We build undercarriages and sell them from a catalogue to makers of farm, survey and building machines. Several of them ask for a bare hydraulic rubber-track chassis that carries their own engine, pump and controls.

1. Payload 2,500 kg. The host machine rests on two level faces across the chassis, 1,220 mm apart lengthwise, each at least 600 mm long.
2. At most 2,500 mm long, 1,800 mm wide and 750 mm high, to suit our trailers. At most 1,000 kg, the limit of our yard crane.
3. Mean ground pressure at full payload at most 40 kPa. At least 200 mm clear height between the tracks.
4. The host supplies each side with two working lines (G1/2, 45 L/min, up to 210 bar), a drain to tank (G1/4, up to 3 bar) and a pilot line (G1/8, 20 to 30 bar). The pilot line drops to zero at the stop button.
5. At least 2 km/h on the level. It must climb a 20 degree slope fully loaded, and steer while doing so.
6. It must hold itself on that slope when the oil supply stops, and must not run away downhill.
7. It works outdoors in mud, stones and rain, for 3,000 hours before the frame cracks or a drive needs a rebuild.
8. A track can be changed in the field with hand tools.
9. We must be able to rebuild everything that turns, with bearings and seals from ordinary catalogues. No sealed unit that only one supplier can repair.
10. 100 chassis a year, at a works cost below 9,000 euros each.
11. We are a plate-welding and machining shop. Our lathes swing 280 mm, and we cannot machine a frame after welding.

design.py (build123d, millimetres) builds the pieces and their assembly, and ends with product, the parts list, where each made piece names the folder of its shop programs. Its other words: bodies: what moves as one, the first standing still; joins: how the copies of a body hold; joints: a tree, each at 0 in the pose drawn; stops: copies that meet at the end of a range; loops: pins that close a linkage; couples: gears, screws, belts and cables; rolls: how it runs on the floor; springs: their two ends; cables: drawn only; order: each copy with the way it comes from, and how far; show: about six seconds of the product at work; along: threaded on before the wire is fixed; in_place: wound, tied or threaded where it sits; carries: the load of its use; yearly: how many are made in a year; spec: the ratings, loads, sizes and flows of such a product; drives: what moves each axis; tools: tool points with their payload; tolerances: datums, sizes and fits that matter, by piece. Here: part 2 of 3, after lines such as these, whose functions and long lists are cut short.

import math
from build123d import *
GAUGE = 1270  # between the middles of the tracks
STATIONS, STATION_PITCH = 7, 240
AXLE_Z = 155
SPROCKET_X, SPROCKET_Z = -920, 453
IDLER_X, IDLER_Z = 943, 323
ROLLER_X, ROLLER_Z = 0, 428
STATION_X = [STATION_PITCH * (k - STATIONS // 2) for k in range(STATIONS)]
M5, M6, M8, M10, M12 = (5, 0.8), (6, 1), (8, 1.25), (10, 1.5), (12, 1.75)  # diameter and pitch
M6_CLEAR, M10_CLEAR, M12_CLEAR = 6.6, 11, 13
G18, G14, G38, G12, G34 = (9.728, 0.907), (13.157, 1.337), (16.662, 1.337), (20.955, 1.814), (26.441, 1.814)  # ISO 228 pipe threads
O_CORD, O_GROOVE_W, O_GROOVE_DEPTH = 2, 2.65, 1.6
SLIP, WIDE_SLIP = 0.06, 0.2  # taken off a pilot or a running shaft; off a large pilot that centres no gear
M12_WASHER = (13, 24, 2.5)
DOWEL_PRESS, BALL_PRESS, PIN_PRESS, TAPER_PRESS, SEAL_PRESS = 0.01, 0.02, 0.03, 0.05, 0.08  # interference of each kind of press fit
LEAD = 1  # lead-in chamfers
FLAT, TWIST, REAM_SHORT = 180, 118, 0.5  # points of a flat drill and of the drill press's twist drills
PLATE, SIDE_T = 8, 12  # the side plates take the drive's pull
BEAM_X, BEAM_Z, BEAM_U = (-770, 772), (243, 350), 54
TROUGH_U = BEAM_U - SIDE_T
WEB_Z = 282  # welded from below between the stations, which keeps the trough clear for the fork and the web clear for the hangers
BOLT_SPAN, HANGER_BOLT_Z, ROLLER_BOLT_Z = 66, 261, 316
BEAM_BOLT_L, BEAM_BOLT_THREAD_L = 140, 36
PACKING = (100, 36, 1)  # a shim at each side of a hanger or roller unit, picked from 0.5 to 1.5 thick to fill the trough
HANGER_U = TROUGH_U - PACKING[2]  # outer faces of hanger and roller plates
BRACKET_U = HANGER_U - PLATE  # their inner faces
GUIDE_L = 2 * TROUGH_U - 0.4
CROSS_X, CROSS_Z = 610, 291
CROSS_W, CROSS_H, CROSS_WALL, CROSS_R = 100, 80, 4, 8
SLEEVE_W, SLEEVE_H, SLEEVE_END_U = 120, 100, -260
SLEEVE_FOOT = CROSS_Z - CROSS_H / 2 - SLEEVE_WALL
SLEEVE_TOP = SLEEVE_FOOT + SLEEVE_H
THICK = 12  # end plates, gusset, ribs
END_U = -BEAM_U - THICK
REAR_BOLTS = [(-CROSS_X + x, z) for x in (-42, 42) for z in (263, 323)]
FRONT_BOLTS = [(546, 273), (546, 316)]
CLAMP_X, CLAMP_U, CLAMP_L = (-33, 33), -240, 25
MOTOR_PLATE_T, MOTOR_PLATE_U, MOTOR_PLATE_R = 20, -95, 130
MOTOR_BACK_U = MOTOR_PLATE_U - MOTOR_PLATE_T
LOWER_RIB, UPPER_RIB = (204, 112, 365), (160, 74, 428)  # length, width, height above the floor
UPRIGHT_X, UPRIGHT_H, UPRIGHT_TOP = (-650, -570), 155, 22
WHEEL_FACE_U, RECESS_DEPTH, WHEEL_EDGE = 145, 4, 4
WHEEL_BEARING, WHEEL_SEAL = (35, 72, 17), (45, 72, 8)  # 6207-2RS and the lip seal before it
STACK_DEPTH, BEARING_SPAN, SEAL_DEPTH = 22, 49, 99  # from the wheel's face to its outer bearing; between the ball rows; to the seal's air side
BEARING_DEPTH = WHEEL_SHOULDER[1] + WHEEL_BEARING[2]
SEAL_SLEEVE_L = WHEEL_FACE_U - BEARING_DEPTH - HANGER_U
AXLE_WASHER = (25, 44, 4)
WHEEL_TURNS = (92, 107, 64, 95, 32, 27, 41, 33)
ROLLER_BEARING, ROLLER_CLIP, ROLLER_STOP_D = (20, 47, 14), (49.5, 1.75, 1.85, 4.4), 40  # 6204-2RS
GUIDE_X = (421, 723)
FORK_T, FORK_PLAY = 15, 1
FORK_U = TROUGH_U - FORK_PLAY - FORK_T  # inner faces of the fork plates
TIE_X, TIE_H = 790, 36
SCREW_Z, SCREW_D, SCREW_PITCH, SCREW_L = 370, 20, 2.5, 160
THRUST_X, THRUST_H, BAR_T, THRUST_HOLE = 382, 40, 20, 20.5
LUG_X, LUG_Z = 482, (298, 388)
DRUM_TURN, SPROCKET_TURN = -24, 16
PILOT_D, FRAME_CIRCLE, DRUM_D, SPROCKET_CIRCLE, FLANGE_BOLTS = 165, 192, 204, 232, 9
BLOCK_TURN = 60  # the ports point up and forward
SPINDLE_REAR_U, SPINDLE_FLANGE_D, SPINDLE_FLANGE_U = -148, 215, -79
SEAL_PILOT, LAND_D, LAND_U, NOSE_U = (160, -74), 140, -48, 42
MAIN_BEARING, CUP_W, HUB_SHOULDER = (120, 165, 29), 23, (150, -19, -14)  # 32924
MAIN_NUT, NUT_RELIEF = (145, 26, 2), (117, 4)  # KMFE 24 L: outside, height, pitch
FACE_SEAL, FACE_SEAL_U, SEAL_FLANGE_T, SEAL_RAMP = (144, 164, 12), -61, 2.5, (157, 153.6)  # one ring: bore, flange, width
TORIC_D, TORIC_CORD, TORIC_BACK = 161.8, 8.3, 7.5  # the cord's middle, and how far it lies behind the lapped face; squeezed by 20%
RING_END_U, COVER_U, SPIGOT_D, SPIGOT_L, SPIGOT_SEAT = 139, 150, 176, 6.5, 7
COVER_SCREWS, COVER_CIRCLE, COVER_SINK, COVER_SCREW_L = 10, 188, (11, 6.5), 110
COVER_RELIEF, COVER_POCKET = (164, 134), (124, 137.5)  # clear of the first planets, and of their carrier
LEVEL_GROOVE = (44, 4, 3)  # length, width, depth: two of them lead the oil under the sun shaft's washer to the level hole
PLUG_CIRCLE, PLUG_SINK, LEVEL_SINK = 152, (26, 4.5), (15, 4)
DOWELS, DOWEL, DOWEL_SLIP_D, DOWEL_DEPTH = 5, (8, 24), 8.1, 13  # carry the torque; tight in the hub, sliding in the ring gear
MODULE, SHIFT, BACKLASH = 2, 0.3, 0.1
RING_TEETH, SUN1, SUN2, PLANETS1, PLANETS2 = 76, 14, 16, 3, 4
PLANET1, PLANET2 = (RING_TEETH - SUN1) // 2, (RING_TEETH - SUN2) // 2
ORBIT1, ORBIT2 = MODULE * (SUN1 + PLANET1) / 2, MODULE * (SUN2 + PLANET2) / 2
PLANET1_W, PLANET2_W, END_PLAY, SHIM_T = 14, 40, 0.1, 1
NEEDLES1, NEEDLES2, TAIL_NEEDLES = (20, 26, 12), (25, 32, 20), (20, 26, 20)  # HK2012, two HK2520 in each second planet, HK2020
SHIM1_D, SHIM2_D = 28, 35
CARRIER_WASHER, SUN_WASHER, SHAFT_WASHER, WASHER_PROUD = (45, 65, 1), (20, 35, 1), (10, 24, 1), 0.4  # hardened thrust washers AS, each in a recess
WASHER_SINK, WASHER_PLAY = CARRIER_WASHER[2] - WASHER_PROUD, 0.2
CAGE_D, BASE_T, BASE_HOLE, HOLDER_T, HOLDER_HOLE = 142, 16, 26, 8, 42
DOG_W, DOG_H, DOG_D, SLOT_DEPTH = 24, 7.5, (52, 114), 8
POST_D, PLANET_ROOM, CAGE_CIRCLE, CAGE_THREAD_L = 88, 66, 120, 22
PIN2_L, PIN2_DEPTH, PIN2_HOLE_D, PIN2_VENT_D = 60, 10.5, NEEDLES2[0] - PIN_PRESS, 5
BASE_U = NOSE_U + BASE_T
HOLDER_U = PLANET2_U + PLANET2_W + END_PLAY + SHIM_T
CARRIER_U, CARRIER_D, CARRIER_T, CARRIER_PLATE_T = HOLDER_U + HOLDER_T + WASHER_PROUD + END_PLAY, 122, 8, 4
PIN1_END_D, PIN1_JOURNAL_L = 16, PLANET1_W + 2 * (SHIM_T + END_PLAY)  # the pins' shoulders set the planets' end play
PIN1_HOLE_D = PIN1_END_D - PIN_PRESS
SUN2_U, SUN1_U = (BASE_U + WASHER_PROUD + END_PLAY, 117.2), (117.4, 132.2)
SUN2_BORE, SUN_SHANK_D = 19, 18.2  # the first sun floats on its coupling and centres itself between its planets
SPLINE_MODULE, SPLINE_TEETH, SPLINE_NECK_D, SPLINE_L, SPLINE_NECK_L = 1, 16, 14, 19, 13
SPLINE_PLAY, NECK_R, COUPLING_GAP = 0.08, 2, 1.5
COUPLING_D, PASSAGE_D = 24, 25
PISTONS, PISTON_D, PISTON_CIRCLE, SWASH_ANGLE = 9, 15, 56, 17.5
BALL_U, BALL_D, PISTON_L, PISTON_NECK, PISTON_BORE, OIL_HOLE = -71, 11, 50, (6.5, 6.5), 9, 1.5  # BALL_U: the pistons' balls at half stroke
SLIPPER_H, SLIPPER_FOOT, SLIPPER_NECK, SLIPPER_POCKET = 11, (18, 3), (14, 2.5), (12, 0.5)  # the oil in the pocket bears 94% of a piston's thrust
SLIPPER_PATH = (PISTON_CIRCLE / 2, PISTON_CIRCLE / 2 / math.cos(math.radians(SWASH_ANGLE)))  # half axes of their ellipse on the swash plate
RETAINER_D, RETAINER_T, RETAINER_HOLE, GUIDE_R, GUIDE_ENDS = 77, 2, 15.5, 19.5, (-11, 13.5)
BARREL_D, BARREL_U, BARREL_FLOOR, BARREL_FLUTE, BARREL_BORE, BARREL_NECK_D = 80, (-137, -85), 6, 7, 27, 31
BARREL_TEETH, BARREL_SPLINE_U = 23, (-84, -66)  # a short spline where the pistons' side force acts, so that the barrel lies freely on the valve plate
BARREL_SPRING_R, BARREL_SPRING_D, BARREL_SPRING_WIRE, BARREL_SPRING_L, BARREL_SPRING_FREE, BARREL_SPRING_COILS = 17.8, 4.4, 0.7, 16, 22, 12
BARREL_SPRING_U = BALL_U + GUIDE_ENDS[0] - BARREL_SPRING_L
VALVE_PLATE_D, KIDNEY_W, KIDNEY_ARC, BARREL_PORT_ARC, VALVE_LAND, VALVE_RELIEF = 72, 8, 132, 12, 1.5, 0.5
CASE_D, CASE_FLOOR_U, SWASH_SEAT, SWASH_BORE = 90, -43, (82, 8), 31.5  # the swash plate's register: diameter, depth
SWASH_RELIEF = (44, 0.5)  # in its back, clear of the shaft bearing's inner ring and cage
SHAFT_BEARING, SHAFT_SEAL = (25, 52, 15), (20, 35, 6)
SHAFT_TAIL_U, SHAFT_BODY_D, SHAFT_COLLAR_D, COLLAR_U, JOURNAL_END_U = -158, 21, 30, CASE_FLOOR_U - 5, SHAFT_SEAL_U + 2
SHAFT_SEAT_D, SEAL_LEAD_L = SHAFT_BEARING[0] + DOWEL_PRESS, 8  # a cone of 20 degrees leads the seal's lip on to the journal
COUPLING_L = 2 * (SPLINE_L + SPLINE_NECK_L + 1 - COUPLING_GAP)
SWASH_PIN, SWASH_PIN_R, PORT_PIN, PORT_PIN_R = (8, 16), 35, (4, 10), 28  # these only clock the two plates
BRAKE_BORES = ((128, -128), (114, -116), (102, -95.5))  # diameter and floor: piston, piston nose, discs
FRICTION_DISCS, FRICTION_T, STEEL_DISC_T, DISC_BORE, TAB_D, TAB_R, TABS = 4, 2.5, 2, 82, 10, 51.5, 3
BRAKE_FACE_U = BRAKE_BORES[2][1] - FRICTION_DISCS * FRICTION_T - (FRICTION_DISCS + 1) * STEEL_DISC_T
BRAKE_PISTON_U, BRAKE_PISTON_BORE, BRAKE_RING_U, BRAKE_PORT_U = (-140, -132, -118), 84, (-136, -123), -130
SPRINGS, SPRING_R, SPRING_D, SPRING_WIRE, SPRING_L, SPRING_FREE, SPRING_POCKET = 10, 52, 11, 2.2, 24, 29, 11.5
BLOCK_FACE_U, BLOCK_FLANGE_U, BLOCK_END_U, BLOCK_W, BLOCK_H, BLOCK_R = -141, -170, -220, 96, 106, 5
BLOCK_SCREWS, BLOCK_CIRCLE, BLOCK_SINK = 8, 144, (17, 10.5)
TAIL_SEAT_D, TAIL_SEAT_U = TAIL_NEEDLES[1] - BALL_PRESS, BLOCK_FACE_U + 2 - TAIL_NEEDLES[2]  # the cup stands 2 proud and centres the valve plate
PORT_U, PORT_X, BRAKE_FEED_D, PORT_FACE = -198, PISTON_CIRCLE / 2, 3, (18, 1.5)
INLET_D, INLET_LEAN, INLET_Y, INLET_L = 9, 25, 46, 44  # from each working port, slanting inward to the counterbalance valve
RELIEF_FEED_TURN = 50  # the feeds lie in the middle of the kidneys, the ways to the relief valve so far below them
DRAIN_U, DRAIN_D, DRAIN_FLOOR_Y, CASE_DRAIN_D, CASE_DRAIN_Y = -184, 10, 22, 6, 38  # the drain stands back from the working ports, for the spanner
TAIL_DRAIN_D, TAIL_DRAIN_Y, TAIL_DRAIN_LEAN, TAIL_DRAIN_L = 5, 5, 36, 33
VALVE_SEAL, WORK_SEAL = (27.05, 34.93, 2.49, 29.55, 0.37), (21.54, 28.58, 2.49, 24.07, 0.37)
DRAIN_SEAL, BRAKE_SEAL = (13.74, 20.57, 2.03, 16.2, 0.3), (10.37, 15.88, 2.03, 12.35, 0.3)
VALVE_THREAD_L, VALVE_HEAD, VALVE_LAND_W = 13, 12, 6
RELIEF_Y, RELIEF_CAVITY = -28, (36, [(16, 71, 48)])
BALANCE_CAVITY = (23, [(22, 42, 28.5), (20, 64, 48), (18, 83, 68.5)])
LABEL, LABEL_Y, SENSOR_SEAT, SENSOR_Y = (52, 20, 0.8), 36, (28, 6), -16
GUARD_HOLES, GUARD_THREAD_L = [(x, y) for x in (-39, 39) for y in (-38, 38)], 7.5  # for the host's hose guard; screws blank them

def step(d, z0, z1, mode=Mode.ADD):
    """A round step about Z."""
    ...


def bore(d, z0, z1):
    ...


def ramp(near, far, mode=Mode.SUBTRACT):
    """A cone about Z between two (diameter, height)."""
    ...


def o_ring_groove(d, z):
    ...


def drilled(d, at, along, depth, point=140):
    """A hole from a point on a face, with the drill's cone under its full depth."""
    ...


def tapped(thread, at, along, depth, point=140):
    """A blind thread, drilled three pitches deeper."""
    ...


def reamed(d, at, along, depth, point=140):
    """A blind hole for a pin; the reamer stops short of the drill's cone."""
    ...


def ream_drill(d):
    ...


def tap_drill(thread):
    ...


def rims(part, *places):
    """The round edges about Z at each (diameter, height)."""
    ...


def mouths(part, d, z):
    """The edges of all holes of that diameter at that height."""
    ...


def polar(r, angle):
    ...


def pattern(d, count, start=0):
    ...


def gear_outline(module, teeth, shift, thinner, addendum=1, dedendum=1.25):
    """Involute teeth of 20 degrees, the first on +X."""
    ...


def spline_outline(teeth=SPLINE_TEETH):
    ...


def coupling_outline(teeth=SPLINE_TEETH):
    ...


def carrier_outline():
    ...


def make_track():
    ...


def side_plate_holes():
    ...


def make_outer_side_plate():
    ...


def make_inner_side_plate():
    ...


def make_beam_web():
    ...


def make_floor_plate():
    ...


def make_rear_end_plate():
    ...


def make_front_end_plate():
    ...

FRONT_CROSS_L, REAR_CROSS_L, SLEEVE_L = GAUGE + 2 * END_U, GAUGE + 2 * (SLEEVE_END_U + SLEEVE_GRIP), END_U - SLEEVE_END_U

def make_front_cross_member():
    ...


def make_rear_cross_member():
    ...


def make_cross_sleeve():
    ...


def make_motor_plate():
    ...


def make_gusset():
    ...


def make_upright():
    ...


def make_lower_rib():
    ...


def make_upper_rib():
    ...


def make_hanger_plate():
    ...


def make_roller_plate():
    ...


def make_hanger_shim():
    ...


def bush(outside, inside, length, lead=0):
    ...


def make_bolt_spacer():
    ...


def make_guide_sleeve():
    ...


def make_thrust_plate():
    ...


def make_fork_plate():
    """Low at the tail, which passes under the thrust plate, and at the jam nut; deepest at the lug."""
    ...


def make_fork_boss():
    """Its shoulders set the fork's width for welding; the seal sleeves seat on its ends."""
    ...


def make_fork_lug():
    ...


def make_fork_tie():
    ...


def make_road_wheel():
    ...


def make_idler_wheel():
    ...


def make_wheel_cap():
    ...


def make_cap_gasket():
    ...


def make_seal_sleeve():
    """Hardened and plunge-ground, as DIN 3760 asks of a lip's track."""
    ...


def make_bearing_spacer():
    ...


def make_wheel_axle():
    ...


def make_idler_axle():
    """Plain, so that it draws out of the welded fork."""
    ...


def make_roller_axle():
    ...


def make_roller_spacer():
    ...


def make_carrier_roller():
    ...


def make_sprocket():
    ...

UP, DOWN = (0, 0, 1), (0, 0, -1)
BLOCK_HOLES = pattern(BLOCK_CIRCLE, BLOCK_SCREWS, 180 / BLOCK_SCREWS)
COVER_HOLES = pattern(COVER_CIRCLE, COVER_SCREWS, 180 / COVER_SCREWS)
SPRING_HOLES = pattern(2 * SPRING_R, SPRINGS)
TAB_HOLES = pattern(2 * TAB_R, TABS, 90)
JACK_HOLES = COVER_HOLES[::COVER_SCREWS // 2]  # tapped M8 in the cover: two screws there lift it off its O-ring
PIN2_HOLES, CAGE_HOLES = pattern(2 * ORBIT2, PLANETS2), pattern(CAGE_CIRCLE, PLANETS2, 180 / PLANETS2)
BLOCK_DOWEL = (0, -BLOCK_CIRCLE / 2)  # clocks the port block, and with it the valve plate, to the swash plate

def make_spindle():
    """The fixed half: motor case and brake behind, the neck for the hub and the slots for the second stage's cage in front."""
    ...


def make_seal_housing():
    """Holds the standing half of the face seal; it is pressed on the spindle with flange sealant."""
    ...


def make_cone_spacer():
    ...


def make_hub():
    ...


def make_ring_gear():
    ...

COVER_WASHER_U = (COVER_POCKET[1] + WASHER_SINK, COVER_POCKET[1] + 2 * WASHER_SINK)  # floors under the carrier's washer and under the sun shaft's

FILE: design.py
def make_drive_cover():
    drum, spigot, end = DRUM_D - 0.4, SPIGOT_D - WIDE_SLIP, RING_END_U - SPIGOT_L
    with BuildPart() as cover:
        step(drum, RING_END_U, COVER_U)
        step(spigot, end, RING_END_U)
        o_ring_groove(SPIGOT_D, RING_END_U - SPIGOT_L / 2)
        for d, floor in (COVER_RELIEF, COVER_POCKET, (CARRIER_WASHER[1] + WASHER_PLAY, COVER_WASHER_U[0]), (SHAFT_WASHER[1] + WASHER_PLAY, COVER_WASHER_U[1])):
            bore(d, end, floor)
        with BuildSketch(Plane.XY.offset(COVER_WASHER_U[0])):
            for turn in (0, 90):
                SlotOverall(*LEVEL_GROOVE[:2], rotation=turn)
        extrude(amount=LEVEL_GROOVE[2], mode=Mode.SUBTRACT)
        chamfer(rims(cover, (drum, COVER_U)), LEAD)
        chamfer(rims(cover, (drum, RING_END_U), (spigot, end)), LEAD / 2)
        with Locations(*[(x, y, COVER_U) for x, y in COVER_HOLES]):
            CounterBoreHole(M6_CLEAR / 2, COVER_SINK[0] / 2, COVER_SINK[1])
        with Locations(*JACK_HOLES):
            Hole(M8[0] / 2)
        with Locations(*[(x, y, COVER_U) for x, y in pattern(PLUG_CIRCLE, 2)]):
            CounterBoreHole(G38[0] / 2, PLUG_SINK[0] / 2, PLUG_SINK[1])
        with Locations((0, 0, COVER_U)):
            CounterBoreHole(G18[0] / 2, LEVEL_SINK[0] / 2, LEVEL_SINK[1])
    return cover.part


def gear(teeth, shift, width, hole):
    with BuildPart() as part:
        extrude(gear_outline(MODULE, teeth, shift, BACKLASH), width)
        Hole(hole / 2)
        chamfer(rims(part, (hole, 0), (hole, width)), LEAD / 2)
    return part.part


def make_first_planet():
    return gear(PLANET1, -SHIFT, PLANET1_W, NEEDLES1[1] - BALL_PRESS)


def make_second_planet():
    return gear(PLANET2, -SHIFT, PLANET2_W, NEEDLES2[1] - BALL_PRESS)


def make_second_sun():
    return gear(SUN2, SHIFT, SUN2_U[1] - SUN2_U[0], SUN2_BORE)


MOTOR_SPLINE_U = JOURNAL_END_U + SEAL_LEAD_L + SPLINE_NECK_L - NECK_R
SUN_SPLINE_U = MOTOR_SPLINE_U + SPLINE_L + 2
SUN_SHANK_U = SUN_SPLINE_U + SPLINE_L + SPLINE_NECK_L


def make_sun_shaft():
    end = COVER_WASHER_U[1] - SHAFT_WASHER[2] - 2 * END_PLAY
    with BuildPart() as shaft:
        extrude(Pos(0, 0, SUN_SPLINE_U) * spline_outline(), SPLINE_L)
        step(SPLINE_NECK_D, SUN_SPLINE_U + SPLINE_L, SUN_SHANK_U)
        step(SUN_SHANK_D, SUN_SHANK_U, end)
        extrude(Pos(0, 0, SUN1_U[0]) * gear_outline(MODULE, SUN1, SHIFT, BACKLASH), SUN1_U[1] - SUN1_U[0])
        chamfer(rims(shaft, (SUN_SHANK_D, end)), LEAD / 2)
        fillet(rims(shaft, (SPLINE_NECK_D, SUN_SHANK_U)), NECK_R)
    return shaft.part


def make_motor_shaft():
    journal, shoulder, tail_end = SHAFT_SEAL[0], CASE_FLOOR_U + SHAFT_BEARING[2], BARREL_U[0] + 2
    with BuildPart() as shaft:
        step(journal, SHAFT_TAIL_U, JOURNAL_END_U)
        ramp((journal, tail_end), (SHAFT_BODY_D, tail_end + 2 * LEAD), Mode.ADD)
        step(SHAFT_BODY_D, tail_end + 2 * LEAD, COLLAR_U)
        extrude(Pos(0, 0, BARREL_SPLINE_U[0]) * spline_outline(BARREL_TEETH), BARREL_SPLINE_U[1] - BARREL_SPLINE_U[0])
        step(SHAFT_COLLAR_D, COLLAR_U, CASE_FLOOR_U)
        step(SHAFT_SEAT_D, CASE_FLOOR_U, shoulder)
        ramp((journal, JOURNAL_END_U), (SPLINE_NECK_D, JOURNAL_END_U + SEAL_LEAD_L), Mode.ADD)
        step(SPLINE_NECK_D, JOURNAL_END_U, MOTOR_SPLINE_U)
        extrude(Pos(0, 0, MOTOR_SPLINE_U) * spline_outline(), SPLINE_L)
        chamfer(rims(shaft, (journal, SHAFT_TAIL_U), (SHAFT_SEAT_D, shoulder)), LEAD / 2)
        fillet(rims(shaft, (SHAFT_BODY_D, COLLAR_U)), NECK_R)
    return shaft.part


def make_coupling():
    with BuildPart() as coupling:
        step(COUPLING_D, 0, COUPLING_L)
        chamfer(coupling.edges().filter_by(GeomType.CIRCLE), LEAD / 2)
        extrude(coupling_outline(), COUPLING_L, mode=Mode.SUBTRACT)
    return coupling.part


def make_cage_base():
    with BuildPart() as base:
        with BuildSketch(Plane.XY.offset(NOSE_U)):
            for turn in (0, 90):
                Rectangle(CAGE_D, DOG_W - SLIP, rotation=turn)
            Circle(DOG_D[1] / 2, mode=Mode.INTERSECT)
            Circle(DOG_D[0] / 2, mode=Mode.SUBTRACT)
        extrude(amount=-DOG_H)
        step(CAGE_D, NOSE_U, BASE_U)
        Hole(BASE_HOLE / 2)
        bore(SUN_WASHER[1] + WASHER_PLAY, BASE_U - WASHER_SINK, BASE_U)
        chamfer(rims(base, (CAGE_D, NOSE_U), (CAGE_D, BASE_U)), LEAD / 2)
        for x, y in PIN2_HOLES:
            reamed(PIN2_HOLE_D, (x, y, BASE_U), DOWN, PIN2_DEPTH, FLAT)
            drilled(PIN2_VENT_D, (x, y, BASE_U), DOWN, BASE_T + DOG_H)
        with Locations(*[Pos(x, y, NOSE_U) * Rot(180, 0, 0) for x, y in CAGE_HOLES]):
            CounterBoreHole(M10_CLEAR / 2, BLOCK_SINK[0] / 2, BLOCK_SINK[1])
        chamfer(mouths(base, PIN2_HOLE_D, BASE_U), LEAD / 2)
    return base.part


def make_pin_holder():
    """Its four posts stand between the planets, and are screwed down on the base."""
    top = HOLDER_U + HOLDER_T
    with BuildPart() as holder:
        step(CAGE_D, BASE_U, top)
        bore(POST_D, BASE_U, HOLDER_U)
        Hole(HOLDER_HOLE / 2)
        bore(CARRIER_WASHER[1] + WASHER_PLAY, top - WASHER_SINK, top)
        chamfer(rims(holder, (CAGE_D, top)), LEAD / 2)
        with Locations(*PIN2_HOLES):
            bore(PLANET_ROOM, BASE_U, HOLDER_U)
            Hole(PIN2_HOLE_D / 2)
        chamfer(mouths(holder, PIN2_HOLE_D, HOLDER_U), LEAD / 2)
        for x, y in CAGE_HOLES:
            tapped(M10, (x, y, BASE_U), UP, CAGE_THREAD_L)
    return holder.part


def pin_plate(thickness, hole):
    with BuildPart() as plate:
        step(CARRIER_D, 0, thickness)
        Hole(hole / 2)
        with PolarLocations(ORBIT1, PLANETS1):
            Hole(PIN1_HOLE_D / 2)
    return plate.part


def make_carrier_plate():
    return pin_plate(CARRIER_PLATE_T, HOLDER_HOLE)


def make_planet_carrier():
    with BuildPart() as carrier:
        add(pin_plate(CARRIER_T, SUN2_BORE))
        extrude(carrier_outline(), CARRIER_T, mode=Mode.SUBTRACT)
    return carrier.part


def make_first_planet_pin():
    """Z 0 is the shoulder that bears on the carrier."""
    ends = (END_PLAY - CARRIER_T, PIN1_JOURNAL_L + CARRIER_PLATE_T - END_PLAY)
    with BuildPart() as pin:
        step(PIN1_END_D, *ends)
        step(NEEDLES1[0], 0, PIN1_JOURNAL_L)
        chamfer(rims(pin, *[(PIN1_END_D, z) for z in ends], (NEEDLES1[0], PIN1_JOURNAL_L)), LEAD / 2)
    return pin.part


def make_brake_piston():
    large, small, nose = BRAKE_BORES[0][0] - 2 * SLIP, BRAKE_BORES[1][0] - 2 * SLIP, BRAKE_BORES[2][0] - 2
    with BuildPart() as piston:
        step(large, *BRAKE_PISTON_U[:2])
        step(small, *BRAKE_PISTON_U[1:])
        step(nose, BRAKE_PISTON_U[2], BRAKE_FACE_U)
        bore(BRAKE_PISTON_BORE, BRAKE_PISTON_U[0], BRAKE_FACE_U)
        for (d, _), z in zip(BRAKE_BORES, BRAKE_RING_U):
            o_ring_groove(d, z)
        chamfer(rims(piston, (large, BRAKE_PISTON_U[1]), (small, BRAKE_PISTON_U[2])), LEAD / 2)
    return piston.part


def make_brake_disc():
    with BuildPart() as disc:
        with BuildSketch():
            Circle(BRAKE_BORES[2][0] / 2 - 0.3)
            with Locations(*TAB_HOLES):
                Circle(TAB_D / 2 - 0.3)
            Circle(DISC_BORE / 2, mode=Mode.SUBTRACT)
        extrude(amount=STEEL_DISC_T)
    return disc.part


def make_brake_spring():
    return bush(SPRING_D, SPRING_D - 2 * SPRING_WIRE, SPRING_L)


def make_barrel_spring():
    return bush(BARREL_SPRING_D, BARREL_SPRING_D - 2 * BARREL_SPRING_WIRE, BARREL_SPRING_L)


INWARD = (0, -1, 0)
# place, thread and its depth
PORTS = (*[((x, BLOCK_H / 2, PORT_U), G12, 17) for x in (-PORT_X, PORT_X)], ((0, BLOCK_H / 2, DRAIN_U), G14, 11.5))
# diameter, start, direction and depth
OIL_WAYS = (*[(INLET_D, (way * PORT_X, INLET_Y, PORT_U), (*polar(1, -90 - way * INLET_LEAN), 0), INLET_L) for way in (-1, 1)],
            (DRAIN_D, PORTS[2][0], INWARD, BLOCK_H / 2 - DRAIN_FLOOR_Y),
            (TAIL_DRAIN_D, (0, TAIL_DRAIN_Y, TAIL_SEAT_U + 3), (0, *polar(1, TAIL_DRAIN_LEAN - 90)), TAIL_DRAIN_L))
FEEDS = [polar(PORT_X, angle) for angle in (0, -RELIEF_FEED_TURN, RELIEF_FEED_TURN - 180, 180)]
# mouth, direction, thread, and the depths and steps of the cavity
CAVITIES = (((BLOCK_W / 2, RELIEF_Y, PORT_U), (-1, 0, 0), G12, *RELIEF_CAVITY), ((-BLOCK_W / 2, 0, PORT_U), (1, 0, 0), G34, *BALANCE_CAVITY))


def make_port_block():
    """Closes the motor case. Oil passes from the two G1/2 working ports through the counterbalance valve to the valve plate; the relief valve lies
    across the motor's side of it. The G1/4 drain takes the leakage from the case and from the tail bearing."""
    flange, pilot = PILOT_D - 0.6, BRAKE_BORES[0][0] - SLIP
    with BuildPart() as block:
        step(flange, BLOCK_FLANGE_U, SPINDLE_REAR_U)
        step(pilot, SPINDLE_REAR_U, BLOCK_FACE_U)
        o_ring_groove(BRAKE_BORES[0][0], (SPINDLE_REAR_U + BLOCK_FACE_U) / 2)
        with BuildSketch(Plane.XY.offset(BLOCK_END_U)):
            RectangleRounded(BLOCK_W, BLOCK_H, BLOCK_R)
        extrude(amount=BLOCK_FLANGE_U - BLOCK_END_U)
        chamfer(block.edges().group_by(Axis.Z)[0], 2 * LEAD)
        bore(TAIL_SEAT_D, TAIL_SEAT_U, BLOCK_FACE_U)
        chamfer(rims(block, (pilot, BLOCK_FACE_U), (TAIL_SEAT_D, BLOCK_FACE_U)), LEAD / 2)
        for x, y in BLOCK_HOLES:
            drilled(BLOCK_SINK[0], (x, y, BLOCK_FLANGE_U), UP, BLOCK_SINK[1], FLAT)
            drilled(M10_CLEAR, (x, y, BLOCK_FLANGE_U), UP, SPINDLE_REAR_U - BLOCK_FLANGE_U)
        with Locations(*SPRING_HOLES):
            bore(SPRING_POCKET, BRAKE_PISTON_U[0] - SPRING_L, BLOCK_FACE_U)
        reamed(PORT_PIN[0] - DOWEL_PRESS, (0, PORT_PIN_R, BLOCK_FACE_U), DOWN, PORT_PIN[1] - 2)
        reamed(DOWEL_SLIP_D, (*BLOCK_DOWEL, SPINDLE_REAR_U), DOWN, DOWEL_DEPTH)
        for mouth, thread, depth in PORTS:
            tapped(thread, mouth, INWARD, depth, TWIST)
        for way in OIL_WAYS:
            drilled(*way, TWIST)
        for x, y in FEEDS:
            drilled(KIDNEY_W, (x, y, BLOCK_FACE_U), DOWN, BLOCK_FACE_U - PORT_U)
        drilled(CASE_DRAIN_D, (0, CASE_DRAIN_Y, BLOCK_FACE_U), DOWN, BLOCK_FACE_U - DRAIN_U)
        for mouth, along, thread, depth, steps in CAVITIES:
            drilled(thread[0], mouth, along, VALVE_THREAD_L, FLAT)
            drilled(tap_drill(thread), mouth, along, depth, TWIST)
            for d, end, _ in steps:
                drilled(d, mouth, along, end, FLAT)
                drilled(ream_drill(d), mouth, along, end, TWIST)
        drilled(SENSOR_SEAT[0], (0, SENSOR_Y, BLOCK_END_U), UP, SENSOR_SEAT[1], FLAT)
        for x, y in GUARD_HOLES:
            tapped(M5, (x, y, BLOCK_END_U), UP, GUARD_THREAD_L)
    return block.part


def make_data_plate():
    with BuildPart() as plate:
        with BuildSketch():
            RectangleRounded(*LABEL[:2], 2)
        extrude(amount=LABEL[2])
    return plate.part


# ================================================================ bought: rotary group, brake discs, valves
TILT = Pos(0, 0, BALL_U) * Rot(-SWASH_ANGLE, 0, 0)  # the plane of the pistons' balls, with Z toward the swash plate
BARREL_SPRING_HOLES = pattern(2 * BARREL_SPRING_R, PISTONS, 180 / PISTONS)


def kidneys(arc, middles):
    with BuildSketch(mode=Mode.PRIVATE) as slots:
        for middle in middles:
            with BuildLine(mode=Mode.PRIVATE) as line:
                CenterArc((0, 0), PISTON_CIRCLE / 2, middle - arc / 2, arc)
            SlotArc(line.wire(), KIDNEY_W)
    return slots.sketch


def make_cylinder_barrel():
    with BuildPart() as barrel:
        with BuildSketch(Plane.XY.offset(BARREL_U[0])):
            Circle(BARREL_D / 2)
            with PolarLocations(BARREL_D / 2, PISTONS, 180 / PISTONS):
                Circle(BARREL_FLUTE / 2, mode=Mode.SUBTRACT)  # drive the friction discs
            add(kidneys(BARREL_PORT_ARC, [360 * k / PISTONS for k in range(PISTONS)]), mode=Mode.SUBTRACT)
        extrude(amount=BARREL_U[1] - BARREL_U[0])
        step(BARREL_NECK_D, BARREL_U[1], BARREL_SPLINE_U[1])
        bore(BARREL_BORE, BARREL_U[0], BARREL_SPLINE_U[0])
        extrude(Pos(0, 0, BARREL_SPLINE_U[0]) * coupling_outline(BARREL_TEETH), BARREL_SPLINE_U[1] - BARREL_SPLINE_U[0], mode=Mode.SUBTRACT)
        with PolarLocations(PISTON_CIRCLE / 2, PISTONS):
            bore(PISTON_D + 0.04, BARREL_U[0] + BARREL_FLOOR, BARREL_U[1])
        with Locations(*BARREL_SPRING_HOLES):
            bore(BARREL_SPRING_D + 0.2, BARREL_SPRING_U, BARREL_U[1])
    return barrel.part


def make_piston():
    """The centre of its ball is at Z 0. Oil passes through it to the slipper."""
    with BuildPart() as piston:
        step(PISTON_D, -PISTON_L, -PISTON_NECK[1])
        chamfer(piston.edges().filter_by(GeomType.CIRCLE), LEAD / 2)
        step(PISTON_NECK[0], -PISTON_NECK[1], 0)
        Sphere(BALL_D / 2)
        bore(PISTON_BORE, -PISTON_L, -BALL_D)
        Hole(OIL_HOLE / 2)
    return piston.part


def make_slipper():
    """Swaged over the piston's ball, whose centre is at Z 0."""
    with BuildPart() as slipper:
        step(SLIPPER_NECK[0], -SLIPPER_NECK[1], SLIPPER_H)
        step(SLIPPER_FOOT[0], SLIPPER_H - SLIPPER_FOOT[1], SLIPPER_H)
        Sphere(BALL_D / 2 + 0.02, mode=Mode.SUBTRACT)
        bore(SLIPPER_POCKET[0], SLIPPER_H - SLIPPER_POCKET[1], SLIPPER_H)
        Hole(OIL_HOLE)
    return slipper.part


def make_slipper_retainer():
    """The centre of its seat on the ball guide is at Z 0."""
    top = SLIPPER_H - SLIPPER_FOOT[1]
    with BuildPart() as retainer:
        step(RETAINER_D, top - RETAINER_T, top)
        Sphere(GUIDE_R, mode=Mode.SUBTRACT)
        with PolarLocations(sum(SLIPPER_PATH) / 2, PISTONS):
            Hole(RETAINER_HOLE / 2)
    return retainer.part


def make_ball_guide():
    """Slides on the barrel's neck; its centre is at Z 0."""
    with BuildPart() as guide:
        Sphere(GUIDE_R, arc_size1=0)
        step(2 * GUIDE_R, GUIDE_ENDS[0], 0)
        bore(2 * GUIDE_R, GUIDE_ENDS[1], GUIDE_R)
        bore(BARREL_NECK_D + SLIP, GUIDE_ENDS[0], BARREL_SPLINE_U[1] - BALL_U + 1)
        Hole(BARREL_BORE / 2)
    return guide.part


def make_swash_plate():
    with BuildPart() as plate:
        step(SWASH_SEAT[0] - SLIP, BARREL_U[1], CASE_FLOOR_U)
        chamfer(rims(plate, (SWASH_SEAT[0] - SLIP, CASE_FLOOR_U)), LEAD / 2)
        split(bisect_by=Plane(TILT).offset(SLIPPER_H))
        Hole(SWASH_BORE / 2)
        bore(SWASH_RELIEF[0], CASE_FLOOR_U - SWASH_RELIEF[1], CASE_FLOOR_U)
        with Locations(TILT):
            Sphere(GUIDE_R + 1.5, mode=Mode.SUBTRACT)
        drilled(SWASH_PIN[0] + 0.1, (0, SWASH_PIN_R, CASE_FLOOR_U), DOWN, SWASH_PIN[1] / 2 + 1)
    return plate.part


def make_valve_plate():
    """Both faces bear only on the ring of the kidneys and their lands."""
    ring = KIDNEY_W + 2 * VALVE_LAND
    with BuildPart() as plate:
        step(PISTON_CIRCLE + ring, BLOCK_FACE_U, BARREL_U[0])
        bore(PISTON_CIRCLE - ring, BLOCK_FACE_U, BARREL_U[0])
        step(VALVE_PLATE_D, BLOCK_FACE_U + VALVE_RELIEF, BARREL_U[0] - VALVE_RELIEF)
        bore(TAIL_NEEDLES[1] + SLIP, BLOCK_FACE_U, BARREL_U[0])
        extrude(Pos(0, 0, BLOCK_FACE_U) * kidneys(KIDNEY_ARC, (0, 180)), BARREL_U[0] - BLOCK_FACE_U, mode=Mode.SUBTRACT)
        drilled(PORT_PIN[0] + 0.1, (0, PORT_PIN_R, BLOCK_FACE_U), UP, 3, FLAT)
    return plate.part


def make_friction_disc():
    with BuildPart() as disc:
        with BuildSketch():
            Circle(BRAKE_BORES[2][0] / 2 - 1)
            Circle(BARREL_D / 2 + 0.1, mode=Mode.SUBTRACT)
            with PolarLocations(BARREL_D / 2, PISTONS, 180 / PISTONS):
                Circle(BARREL_FLUTE / 2 - 0.1)
        extrude(amount=FRICTION_T)
    return disc.part


def cartridge(thread, flats, seal, stem, steps, length):
    """A screw-in valve. Z 0 is the side of the block; its head bears on a bonded seal, and a land with an O-ring seals in each step of the cavity."""
    with BuildPart() as valve:
        add(Pos(0, 0, seal[2]) * hexagon(flats, VALVE_HEAD))
        step(thread[0], 2 - VALVE_THREAD_L, seal[2])
        step(stem, -length, 0)
        for d, _, ring in steps:
            step(d - SLIP, -ring - VALVE_LAND_W / 2, VALVE_LAND_W / 2 - ring)
            chamfer(rims(valve, (d - SLIP, -ring - VALVE_LAND_W / 2)), LEAD / 2)
            o_ring_groove(d, -ring)
    return valve.part


def make_relief_valve():
    # Its poppets and springs are left out
    with BuildPart() as valve:
        add(cartridge(G12, 27, WORK_SEAL, 11, RELIEF_CAVITY[1], BLOCK_W / 2 + VALVE_LAND_W))
        step(18, VALVE_HEAD, VALVE_HEAD + 6)
    return valve.part


def make_counterbalance_valve():
    """Oil enters the motor freely, but leaves it only while the other line is under pressure: a burst hose or an overrun downhill shuts it."""
    # The sleeve is drawn with its two ways open; the spool, check valves and springs in them are left out
    way = KIDNEY_W + 1
    with BuildPart() as valve:
        add(cartridge(G34, 32, VALVE_SEAL, 14, BALANCE_CAVITY[1], BLOCK_W / 2 + PORT_X + way / 2 + 2))
        for side in (-1, 1):
            motor, port = (side * x - BLOCK_W / 2 for x in (PORT_X, way))
            bore(way, motor, port)
            for z, along in ((motor, (0, 90, 0)), (port, (90, 0, 0))):
                with Locations((0, 0, z)):
                    Cylinder(way / 2 - 0.1, 15, rotation=along, mode=Mode.SUBTRACT)
    return valve.part

def port_adapter(thread, length, flats, hole):
    with BuildPart() as adapter:
        add(hexagon(flats, 7))
        step(thread[0], -length, 7 + length)
        Hole(hole / 2)
        chamfer(rims(adapter, (thread[0], -length), (thread[0], 7 + length)), LEAD / 2)
    return adapter.part


def make_sensor_cap():
    with BuildPart() as cap:
        step(SENSOR_SEAT[0] + 6, 0, 2)
        step(SENSOR_SEAT[0] - 1, 1 - SENSOR_SEAT[1], 0)
        for z in (-4, -2):
            step(SENSOR_SEAT[0] + 0.5, z - 0.4, z + 0.4)  # ribs that grip the seat
        bore(SENSOR_SEAT[0] - 4, 1 - SENSOR_SEAT[1], 0)
        fillet(rims(cap, (SENSOR_SEAT[0] + 6, 2)), 1.5)
    return cap.part


# ================================================================ bought: bearings, seals, fasteners
def ball_bearing(d, outside, width):
    split_d = d + 0.32 * (outside - d)
    return bush(split_d, d, width), bush(outside, split_d + 0.1, width, 0.3)


def taper_bearing():
    """Cup and cone with its rollers. The cup's back is at Z 0."""
    d, outside, width = MAIN_BEARING
    lean, roller, count, low, high = math.radians(12), 10.5, 36, 0.13 * width, 0.81 * width
    middle = (d + outside) / 4
    reach = middle / math.sin(lean)
    apex, half = (low + high) / 2 - reach * math.cos(lean), math.atan(roller / 2 / reach)
    with BuildPart() as cup:
        with BuildSketch(Plane.XZ):
            Polygon((outside / 2, 0), (outside / 2, CUP_W), *[((z - apex) * math.tan(lean + half) + 0.04, z) for z in (CUP_W, 0)], align=None)
        revolve(axis=Axis.Z)
    r0, r1 = ((z - apex) * math.tan(lean - half) + 0.1 for z in (low, high))
    with BuildPart() as cone:
        with BuildSketch(Plane.XZ):
            Polygon((d / 2, 0), (r0 + 1, 0), (r0 + 1, low), (r0, low), (r1, high), (r1 + 3.5, high), (r1 + 3.5, width), (d / 2, width), align=None)
        revolve(axis=Axis.Z)
        with Locations(*[Rot(0, 0, 360 * k / count) * Pos(0, 0, apex) * Rot(0, math.degrees(lean), 0) * Pos(0, 0, reach + 1) for k in range(count)]):
            Cone((reach - 7) * math.tan(half), (reach + 9) * math.tan(half), 16)
    return cup.part, cone.part


def needle_bearing(d, outside, length):
    """Drawn cup, and its needles in their cage."""
    wall, count = 1, 26
    needle, room = (outside - d) / 2 - wall, length - 2 * wall
    middle = (d + needle) / 2
    with BuildPart() as cup:
        Cylinder(outside / 2, length)
        fillet(cup.edges().filter_by(GeomType.CIRCLE), 0.8 * wall)
        Cylinder(outside / 2 - wall, room, mode=Mode.SUBTRACT)
        Cylinder(d / 2 + 0.2 * needle, length, mode=Mode.SUBTRACT)
    with BuildPart() as needles:
        Cylinder(middle + 0.25 * needle, room - 0.2)
        Cylinder(middle - 0.45 * needle, room, mode=Mode.SUBTRACT)
        with PolarLocations(middle, count):
            Cylinder(needle / 2 - 0.01, room - 0.4 * needle - 0.6)
    return Pos(0, 0, length / 2) * cup.part, Pos(0, 0, length / 2) * needles.part


def lip_seal(d, outside, width):
    """DIN 3760; the air side is at Z 0."""
    case = [(0.93, 0), (1, 0.1), (1, 0.9), (0.93, 1), (0.76, 1), (0.72, 0.95), (0.72, 0.28)]
    lip = [(0.3, 0.28), (0.25, 0.42), (0.4, 0.6), (0.36, 0.88), (0.3, 0.95), (0.23, 0.95), (0, 0.72), (0.2, 0.28), (0.22, 0)]
    with BuildPart() as seal:
        with BuildSketch(Plane.XZ):
            Polygon(*[((d + a * (outside - d)) / 2, b * width) for a, b in case], *[(d / 2 + a * width, b * width) for a, b in lip], align=None)
        revolve(axis=Axis.Z)
    return seal.part


def face_seal():
    """One lapped ring, with its face at Z 0, and the rubber ring that carries it, seals it and presses it on the other."""
    inside, outside, width = FACE_SEAL
    with BuildPart() as ring:
        step(outside, 0, SEAL_FLANGE_T)
        ramp((SEAL_RAMP[0], SEAL_FLANGE_T), (SEAL_RAMP[1], width), Mode.ADD)
        Hole(inside / 2)
    with BuildPart() as toric:
        with Locations((0, 0, TORIC_BACK)):
            Torus(TORIC_D / 2, TORIC_CORD / 2)
    return ring.part, toric.part


def bonded_seal(inside, outside, thickness, web, proud):
    """The steel ring, and its rubber lip as it is before tightening."""
    r, w = inside / 2, web / 2 - 0.01
    half = [(r, 0.3 * thickness), (r + 0.25 * (w - r), -proud), (r + 0.5 * (w - r), -proud), (w, 0)]
    with BuildPart() as lip:
        with BuildSketch(Plane.XZ):
            Polygon(*half, *[(x, thickness - z) for x, z in reversed(half)], align=None)
        revolve(axis=Axis.Z)
    return bush(outside, web, thickness), lip.part


def o_ring(bore_d):
    with BuildPart() as ring:
        Torus(bore_d / 2 - O_CORD / 2, O_CORD / 2)
    return ring.part


def circlip(groove_d, thickness, slot, width):
    with BuildPart() as clip:
        with BuildSketch():
            Circle(groove_d / 2)
            with Locations((0, -0.2 * width)):
                Circle(groove_d / 2 - 0.8 * width, mode=Mode.SUBTRACT)
            with Locations(*[polar(groove_d / 2 - 0.7 * width, -90 + way * 14) for way in (-1, 1)]):
                Circle(0.55 * width)
                Circle(0.23 * width, mode=Mode.SUBTRACT)
            Rectangle(1.5 * width, groove_d, align=(Align.CENTER, Align.MAX), mode=Mode.SUBTRACT)
        extrude(amount=thickness)
    return clip.part


def make_main_nut():
    # The nut comes with a locking screw that clamps its thread; the screw is left out
    with BuildPart() as nut:
        add(bush(MAIN_NUT[0], MAIN_BEARING[0], MAIN_NUT[1], LEAD))
        with PolarLocations(MAIN_NUT[0] / 2, 4):
            Box(10, 12, 2 * MAIN_NUT[1], mode=Mode.SUBTRACT)
    return nut.part


def hexagon(flats, height):
    corner = flats / math.sqrt(3)
    with BuildPart(mode=Mode.PRIVATE) as part:
        with BuildSketch():
            RegularPolygon(corner, 6)
        extrude(amount=height)
        with BuildSketch(Plane.XZ):
            drop = 0.06 * flats
            Polygon((0, 0), (flats / 2 - 0.1, 0), (corner + 0.1, drop), (corner + 0.1, height - drop), (flats / 2 - 0.1, height), (0, height), align=None)
        revolve(axis=Axis.Z, mode=Mode.INTERSECT)
    return part.part


def hex_bolt(d, length, flats, head):
    with BuildPart() as bolt:
        step(d, -length, 0)
        chamfer(rims(bolt, (d, -length)), 0.6)
        add(hexagon(flats, head))
    return bolt.part


def hex_nut(d, flats, height):
    with BuildPart() as nut:
        add(hexagon(flats, height))
        Hole(d / 2)
    return nut.part


def insert_nut(d, flats, height, overall):
    with BuildPart() as nut:
        add(hexagon(flats, height))
        with Locations((0, 0, (height + overall) / 2)):
            Cone(0.47 * flats, 0.4 * flats, overall - height)
        Hole(d / 2)
    return nut.part


def socket_screw(d, length, head_d, head_h, key, dome=False):
    """Cap screws, button screws and plugs."""
    with BuildPart() as screw:
        step(d, -length, 0)
        step(head_d, 0, head_h)
        chamfer(rims(screw, (d, -length)), 0.6)
        if dome:
            fillet(rims(screw, (head_d, head_h)), 0.85 * head_h)
        else:
            chamfer(rims(screw, (head_d, head_h)), 0.05 * head_d)
        with BuildSketch(Plane.XY.offset(head_h)):
            RegularPolygon(key / 2, 6, major_radius=False)
        extrude(amount=-0.6 * key, mode=Mode.SUBTRACT)
    return screw.part


def dowel(d, length):
    with BuildPart() as pin:
        step(d, 0, length)
        chamfer(pin.edges().filter_by(GeomType.CIRCLE), min(0.1 * d, 0.8))
    return pin.part


def flat_washer(inside, outside, thickness):
    return bush(outside, inside, thickness)


# ================================================================ places
SIDES = (-1, 1)  # right, left
FLIP = Rot(180, 0, 0)


def across(side, x, z, way=1, turn=0):
    """In the middle of a track, with Z pointing outward (way 1) or inward (way -1), and X turned up from ahead."""
    return Pos(x, side * GAUGE / 2, z) * Rot(0, -turn, 0) * Rot(-90 * side * way, 0, 0)


def lengthwise(side, u, thickness, x=0, z=0):
    """For a plate that is drawn as seen from the right, and lies from u outward."""
    return Pos(x, side * (GAUGE / 2 + u + thickness / 2) + thickness / 2, z) * Rot(90, 0, 0)


def crosswise(side, x, u, z, way):
    """For a plate across the beam, with its X pointing outward (way 1) or inward (way -1)."""
    return Plane((x - side * way * THICK / 2, side * (GAUGE / 2 + u), z), x_dir=(0, side * way, 0), z_dir=(side * way, 0, 0)).location


def level(side, z):
    """For a rib behind the gusset."""
    return Plane((-CROSS_X - THICK / 2, side * (GAUGE / 2 + MOTOR_BACK_U), z - side * THICK / 2), x_dir=(-1, 0, 0), z_dir=(0, 0, side)).location


def ahead(side, x, z):
    return Plane((x, side * GAUGE / 2, z), x_dir=(0, 1, 0), z_dir=(1, 0, 0)).location


def at_u(u, x=0, y=0):
    return Pos(x, y, u)


def mesh(ring, carrier, planets, planet_teeth, sun_teeth):
    """Angles of the planets' pins, of the planets and of the sun, with ring gear and carrier at these angles."""
    pins = [carrier + 360 * k / planets for k in range(planets)]
    turns = [pin + (ring - pin) * RING_TEETH / planet_teeth for pin in pins]
    return pins, turns, pins[0] + (180 * planet_teeth + 180 - (turns[0] - pins[0]) * planet_teeth) % 360 / sun_teeth


class Drive:
    """Where the parts of one travel drive stand."""

    def __init__(self, side):
        turn = BLOCK_TURN + 90 * side
        drum = side * (turn - DRUM_TURN)
        pins2, turns2, carrier = mesh(drum, 0, PLANETS2, PLANET2, SUN2)
        pins1, turns1, rotor = mesh(drum, carrier, PLANETS1, PLANET1, SUN1)
        self.fixed = across(side, SPROCKET_X, SPROCKET_Z, 1, turn)
        self.drum, self.carrier, self.rotor = (self.fixed * Rot(0, 0, angle) for angle in (drum, carrier, rotor))
        self.sprocket = across(side, SPROCKET_X, SPROCKET_Z, 1, SPROCKET_TURN)
        self.first = [self.fixed * Pos(*polar(ORBIT1, pin)) * Rot(0, 0, a) for pin, a in zip(pins1, turns1)]
        self.second = [self.fixed * Pos(*polar(ORBIT2, pin)) * Rot(0, 0, a) for pin, a in zip(pins2, turns2)]
        bores = pattern(PISTON_CIRCLE, PISTONS, rotor)
        self.strokes = [-y * math.tan(math.radians(SWASH_ANGLE)) for _, y in bores]
        self.pistons = [self.fixed * Pos(x, y, BALL_U + stroke) for (x, y), stroke in zip(bores, self.strokes)]
        self.slippers = [at * Rot(-SWASH_ANGLE, 0, 0) for at in self.pistons]
        self.retainer = self.fixed * TILT * Rot(0, 0, rotor)
        self.relief, self.balance = (self.fixed * Pos(mouth) * Rot(0, -90 * along[0], 0) for mouth, along, *_ in CAVITIES)


DRIVES = [Drive(side) for side in SIDES]
# each wheel: side, x, z, outward or inward, its angle
ROAD_WHEELS = [(s, x, AXLE_Z, way, turn + 25 * (s - way + 2)) for s in SIDES for x, turn in zip(STATION_X, WHEEL_TURNS) for way in (1, -1)]
IDLER_WHEELS = [(s, IDLER_X, IDLER_Z, way, WHEEL_TURNS[-1] + 17 * (s - way + 2)) for s in SIDES for way in (1, -1)]
WHEELS = ROAD_WHEELS + IDLER_WHEELS
FACES = [across(s, x, z, way, turn) * at_u(WHEEL_FACE_U) for s, x, z, way, turn in WHEELS]
THROUGH_BOLTS = [(s, x, z, 1 if x in GUIDE_X else -1) for s in SIDES for x, z in side_plate_holes()]  # the side of the head comes last
UNITS = [*[(x, HANGER_BOLT_Z) for x in STATION_X], (ROLLER_X, ROLLER_BOLT_Z)]  # the middle of each pair of bolts
DISC_PITCH = STEEL_DISC_T + FRICTION_T
CONES = (at_u(HUB_SHOULDER[1]) * FLIP, at_u(HUB_SHOULDER[2]))
SEAL_HALVES = (at_u(FACE_SEAL_U) * FLIP, at_u(FACE_SEAL_U))
*WORK_SEATS, DRAIN_SEAT = [Plane(mouth, x_dir=(0, 0, 1), z_dir=(0, 1, 0)).location for mouth, *_ in PORTS]
BRAKE_SEAT = at_u(BRAKE_PORT_U, 0, PILOT_D / 2 - PORT_FACE[1]) * Rot(-90, 0, 0)

if __name__ == "__main__":
    track, road_wheel, idler_wheel, cap, gasket, sleeve = make_track(), make_road_wheel(), make_idler_wheel(), make_wheel_cap(), make_cap_gasket(), make_seal_sleeve()
    outer_plate, inner_plate, web, motor_plate, gusset, upright = make_outer_side_plate(), make_inner_side_plate(), make_beam_web(), make_motor_plate(), make_gusset(), make_upright()
    lower_rib, upper_rib, rear_end, front_end, cross_sleeve = make_lower_rib(), make_upper_rib(), make_rear_end_plate(), make_front_end_plate(), make_cross_sleeve()
    hanger, roller_plate, spacer, guide, wheel_axle, idler_axle = make_hanger_plate(), make_roller_plate(), make_bolt_spacer(), make_guide_sleeve(), make_wheel_axle(), make_idler_axle()
    thrust, fork_plate, fork_lug, fork_tie, fork_boss = make_thrust_plate(), make_fork_plate(), make_fork_lug(), make_fork_tie(), make_fork_boss()
    roller, roller_axle, roller_spacer, sprocket = make_carrier_roller(), make_roller_axle(), make_roller_spacer(), make_sprocket()
    spindle, hub, ring, cover, block, data_plate = make_spindle(), make_hub(), make_ring_gear(), make_drive_cover(), make_port_block(), make_data_plate()
    planet1, planet2, sun2, sun_shaft, motor_shaft, coupling = make_first_planet(), make_second_planet(), make_second_sun(), make_sun_shaft(), make_motor_shaft(), make_coupling()
    holder, carrier, carrier_plate, brake_piston, brake_disc, spring = make_pin_holder(), make_planet_carrier(), make_carrier_plate(), make_brake_piston(), make_brake_disc(), make_brake_spring()
    barrel, piston, swash, valve_plate, friction_disc = make_cylinder_barrel(), make_piston(), make_swash_plate(), make_valve_plate(), make_friction_disc()
    slipper, retainer, ball_guide, barrel_spring, cage_base, seal_housing = make_slipper(), make_slipper_retainer(), make_ball_guide(), make_barrel_spring(), make_cage_base(), make_seal_housing()
    floor_plate, packing, bearing_spacer, cone_spacer = make_floor_plate(), make_hanger_shim(), make_bearing_spacer(), make_cone_spacer()
    relief, balance, sensor_cap, main_nut = make_relief_valve(), make_counterbalance_valve(), make_sensor_cap(), make_main_nut()
    wheel_rings, roller_rings, shaft_rings = ball_bearing(*WHEEL_BEARING), ball_bearing(*ROLLER_BEARING), ball_bearing(*SHAFT_BEARING)
    (cup, cone), (seal_ring, toric), needles1, needles2, tail_needles = taper_bearing(), face_seal(), needle_bearing(*NEEDLES1), needle_bearing(*NEEDLES2), needle_bearing(*TAIL_NEEDLES)
    wheel_seal, shaft_seal, roller_clip = lip_seal(*WHEEL_SEAL), lip_seal(*SHAFT_SEAL), circlip(*ROLLER_CLIP)
    drum_o_ring, case_o_ring, brake_o_ring = o_ring(SPIGOT_D), o_ring(BRAKE_BORES[0][0]), o_ring(BRAKE_BORES[1][0])
    valve_rings = [(at_u(-depth), o_ring(d)) for d, _, depth in RELIEF_CAVITY[1] + BALANCE_CAVITY[1]]
    long_bolt, short_bolt, sprocket_bolt, tension_screw = hex_bolt(12, BEAM_BOLT_L, 18, 7.5), hex_bolt(12, 20, 18, 7.5), socket_screw(12, 35, 18, 12, 10), hex_bolt(20, SCREW_L, 30, 12.5)
    lock_nut, weld_nut, axle_nut, collar_nut = insert_nut(12, 18, 10.8, 14.4), hex_nut(12, 19, 10), hex_nut(24, 36, 12), hex_nut(20, 30, 10)
    rear_bolt, set_screw, cage_screw, blanking_screw = hex_bolt(12, 25, 18, 7.5), hex_bolt(12, CLAMP_L, 18, 7.5), socket_screw(10, 25, 16, 10, 8), socket_screw(5, 6, 9.5, 2.75, 3, True)
    axle_washer, thrust_washer, beam_washer = flat_washer(*AXLE_WASHER), flat_washer(21, 37, 3), flat_washer(*M12_WASHER)
    shim1, shim2 = flat_washer(NEEDLES1[0] + 0.1, SHIM1_D, SHIM_T), flat_washer(NEEDLES2[0] + 0.1, SHIM2_D, SHIM_T)
    carrier_washer, sun_washer, shaft_washer = flat_washer(*CARRIER_WASHER), flat_washer(*SUN_WASHER), flat_washer(*SHAFT_WASHER)
    cap_screw, cover_screw, block_screw, drive_bolt = socket_screw(6, 12, 10.5, 3.3, 4, True), socket_screw(6, COVER_SCREW_L, 10, 6, 5), socket_screw(10, 30, 16, 10, 8), socket_screw(12, 35, 18, 12, 10)
    oil_plug, level_plug, plug_ring, level_ring = socket_screw(G38[0], 12, 22, 3, 8), socket_screw(G18[0], 8, 14, 3, 5), bush(21, 17, 1.5), bush(13.5, 10, 1)
    work_adapter, drain_adapter, brake_adapter = port_adapter(G12, 14, 27, 13), port_adapter(G14, 12, 19, 7), port_adapter(G18, 8, 14, 4)
    valve_seal, work_seal, drain_seal, brake_seal = bonded_seal(*VALVE_SEAL), bonded_seal(*WORK_SEAL), bonded_seal(*DRAIN_SEAL), bonded_seal(*BRAKE_SEAL)
    pin1, pin2, ring_dowel, swash_pin, port_pin = make_first_planet_pin(), dowel(NEEDLES2[0], PIN2_L), dowel(*DOWEL), dowel(*SWASH_PIN), dowel(*PORT_PIN)

    plug_seats = [d.drum * at_u(COVER_U - PLUG_SINK[1], x, y) for d in DRIVES for x, y in pattern(PLUG_CIRCLE, 2)]
    clamps = [Pos(-CROSS_X + x, s * (GAUGE / 2 + CLAMP_U)) for s in SIDES for x in CLAMP_X]
    assembly = Compound(children=[
        *[lengthwise(s, TROUGH_U, SIDE_T) * outer_plate for s in SIDES],  # Outer side plate
        *[lengthwise(s, -BEAM_U, SIDE_T) * inner_plate for s in SIDES],  # Inner side plate
        *[Pos(0, s * GAUGE / 2, WEB_Z) * web for s in SIDES],  # Beam web
        *[Pos(x + STATION_PITCH / 2, s * GAUGE / 2, BEAM_Z[0]) * floor_plate for s in SIDES for x in STATION_X[:-1]],  # Floor plate
        *[ahead(s, THRUST_X, BEAM_Z[1]) * thrust for s in SIDES],  # Thrust plate
        *[lengthwise(s, END_U, THICK) * rear_end for s in SIDES],  # Rear end plate
        *[across(s, x, z) * at_u(-TROUGH_U) * rear_bolt for s in SIDES for x, z in REAR_BOLTS],  # Rear end bolt
        *[Pos(-CROSS_X, s * (GAUGE / 2 + END_U - SLEEVE_L / 2), SLEEVE_FOOT + SLEEVE_H / 2) * Rot(0, 0, 90 - 90 * s) * Rot(90, 0, 0) * cross_sleeve for s in SIDES],  # Cross sleeve
        *[at * Pos(0, 0, SLEEVE_TOP) * weld_nut for at in clamps],  # Weld nut
        *[at * Pos(0, 0, CROSS_Z + CROSS_H / 2 + CLAMP_L) * set_screw for at in clamps],  # Gauge set screw
        *[lengthwise(s, MOTOR_BACK_U, MOTOR_PLATE_T, SPROCKET_X, SPROCKET_Z) * motor_plate for s in SIDES],  # Motor plate
        *[crosswise(s, -CROSS_X, MOTOR_BACK_U, SLEEVE_TOP, -1) * gusset for s in SIDES],  # Gusset
        *[crosswise(s, x, MOTOR_PLATE_U, SLEEVE_TOP, 1) * upright for s in SIDES for x in UPRIGHT_X],  # Upright
        *[level(s, LOWER_RIB[2]) * lower_rib for s in SIDES],  # Lower rib
        *[level(s, UPPER_RIB[2]) * upper_rib for s in SIDES],  # Upper rib
        Pos(-CROSS_X, 0, CROSS_Z) * Rot(90, 0, 0) * make_rear_cross_member(),  # Rear cross member-1
        Pos(CROSS_X, 0, CROSS_Z) * Rot(90, 0, 0) * make_front_cross_member(),  # Front cross member-1
        *[lengthwise(s, END_U, THICK) * front_end for s in SIDES],  # Front end plate
        *[across(s, x, z, -1) * at_u(-END_U) * short_bolt for s in SIDES for x, z in FRONT_BOLTS],  # Front end bolt
        *[across(s, x, AXLE_Z) * wheel_axle for s in SIDES for x in STATION_X],  # Wheel axle
        *[lengthwise(s, u, PLATE, x, AXLE_Z) * hanger for s in SIDES for x in STATION_X for u in (BRACKET_U, -HANGER_U)],  # Hanger plate
        *[lengthwise(s, u, PACKING[2], x, z) * packing for s in SIDES for x, z in UNITS for u in (HANGER_U, -TROUGH_U)],  # Hanger shim
        *[across(s, x, z) * at_u(-BRACKET_U) * spacer for s, x, z, head in THROUGH_BOLTS if head < 0],  # Bolt spacer
        *[across(s, x, z) * at_u(-GUIDE_L / 2) * guide for s, x, z, head in THROUGH_BOLTS if head > 0],  # Guide sleeve
        *[across(s, x, z, way * head) * at_u(BEAM_U) * beam_washer for s, x, z, head in THROUGH_BOLTS for way in (1, -1)],  # Beam washer
        *[across(s, x, z, head) * at_u(BEAM_U + M12_WASHER[2]) * long_bolt for s, x, z, head in THROUGH_BOLTS],  # Beam bolt
        *[across(s, x, z, -head) * at_u(BEAM_U + M12_WASHER[2]) * lock_nut for s, x, z, head in THROUGH_BOLTS],  # Beam nut
        *[lengthwise(s, u, PLATE, ROLLER_X, ROLLER_Z) * roller_plate for s in SIDES for u in (BRACKET_U, -HANGER_U)],  # Roller plate
        *[across(s, ROLLER_X, ROLLER_Z) * roller_axle for s in SIDES],  # Roller axle
        *[across(s, ROLLER_X, ROLLER_Z) * roller for s in SIDES],  # Carrier roller
        *[across(s, ROLLER_X, ROLLER_Z, way) * roller_rings[0] for s in SIDES for way in (1, -1)],  # Roller bearing inner ring
        *[across(s, ROLLER_X, ROLLER_Z, way) * roller_rings[1] for s in SIDES for way in (1, -1)],  # Roller bearing outer ring
        *[across(s, ROLLER_X, ROLLER_Z) * at_u(ROLLER_BEARING[2]) * roller_clip for s in SIDES],  # Roller circlip
        *[across(s, ROLLER_X, ROLLER_Z, way) * at_u(ROLLER_BEARING[2]) * roller_spacer for s in SIDES for way in (1, -1)],  # Roller spacer
        *[across(s, ROLLER_X, ROLLER_Z, way) * at_u(HANGER_U) * lock_nut for s in SIDES for way in (1, -1)],  # Roller nut
        *[lengthwise(s, u, FORK_T, IDLER_X, IDLER_Z) * fork_plate for s in SIDES for u in (FORK_U, -FORK_U - FORK_T)],  # Fork plate
        *[ahead(s, LUG_X, LUG_Z[0]) * fork_lug for s in SIDES],  # Fork lug
        *[ahead(s, TIE_X, IDLER_Z) * fork_tie for s in SIDES],  # Fork tie
        *[across(s, IDLER_X, IDLER_Z) * idler_axle for s in SIDES],  # Idler axle
        *[across(s, IDLER_X, IDLER_Z) * fork_boss for s in SIDES],  # Fork boss
        *[ahead(s, THRUST_X - 0.2, SCREW_Z) * FLIP * tension_screw for s in SIDES],  # Tension screw
        *[ahead(s, THRUST_X + BAR_T, SCREW_Z) * thrust_washer for s in SIDES],  # Thrust washer
        *[ahead(s, THRUST_X + BAR_T + x, SCREW_Z) * collar_nut for s in SIDES for x in (3, 13)],  # Collar nut
        *[ahead(s, LUG_X + BAR_T, SCREW_Z) * collar_nut for s in SIDES],  # Jam nut
        *[at * road_wheel for at in FACES[:len(ROAD_WHEELS)]],  # Road wheel
        *[at * idler_wheel for at in FACES[len(ROAD_WHEELS):]],  # Idler wheel
        *[at * at_u(-BEARING_DEPTH - SEAL_SLEEVE_L) * sleeve for at in FACES],  # Seal sleeve
        *[at * at_u(-SEAL_DEPTH) * wheel_seal for at in FACES],  # Wheel seal
        *[at * at_u(k * BEARING_SPAN - BEARING_DEPTH) * wheel_rings[0] for at in FACES for k in (0, 1)],  # Wheel bearing inner ring
        *[at * at_u(k * BEARING_SPAN - BEARING_DEPTH) * wheel_rings[1] for at in FACES for k in (0, 1)],  # Wheel bearing outer ring
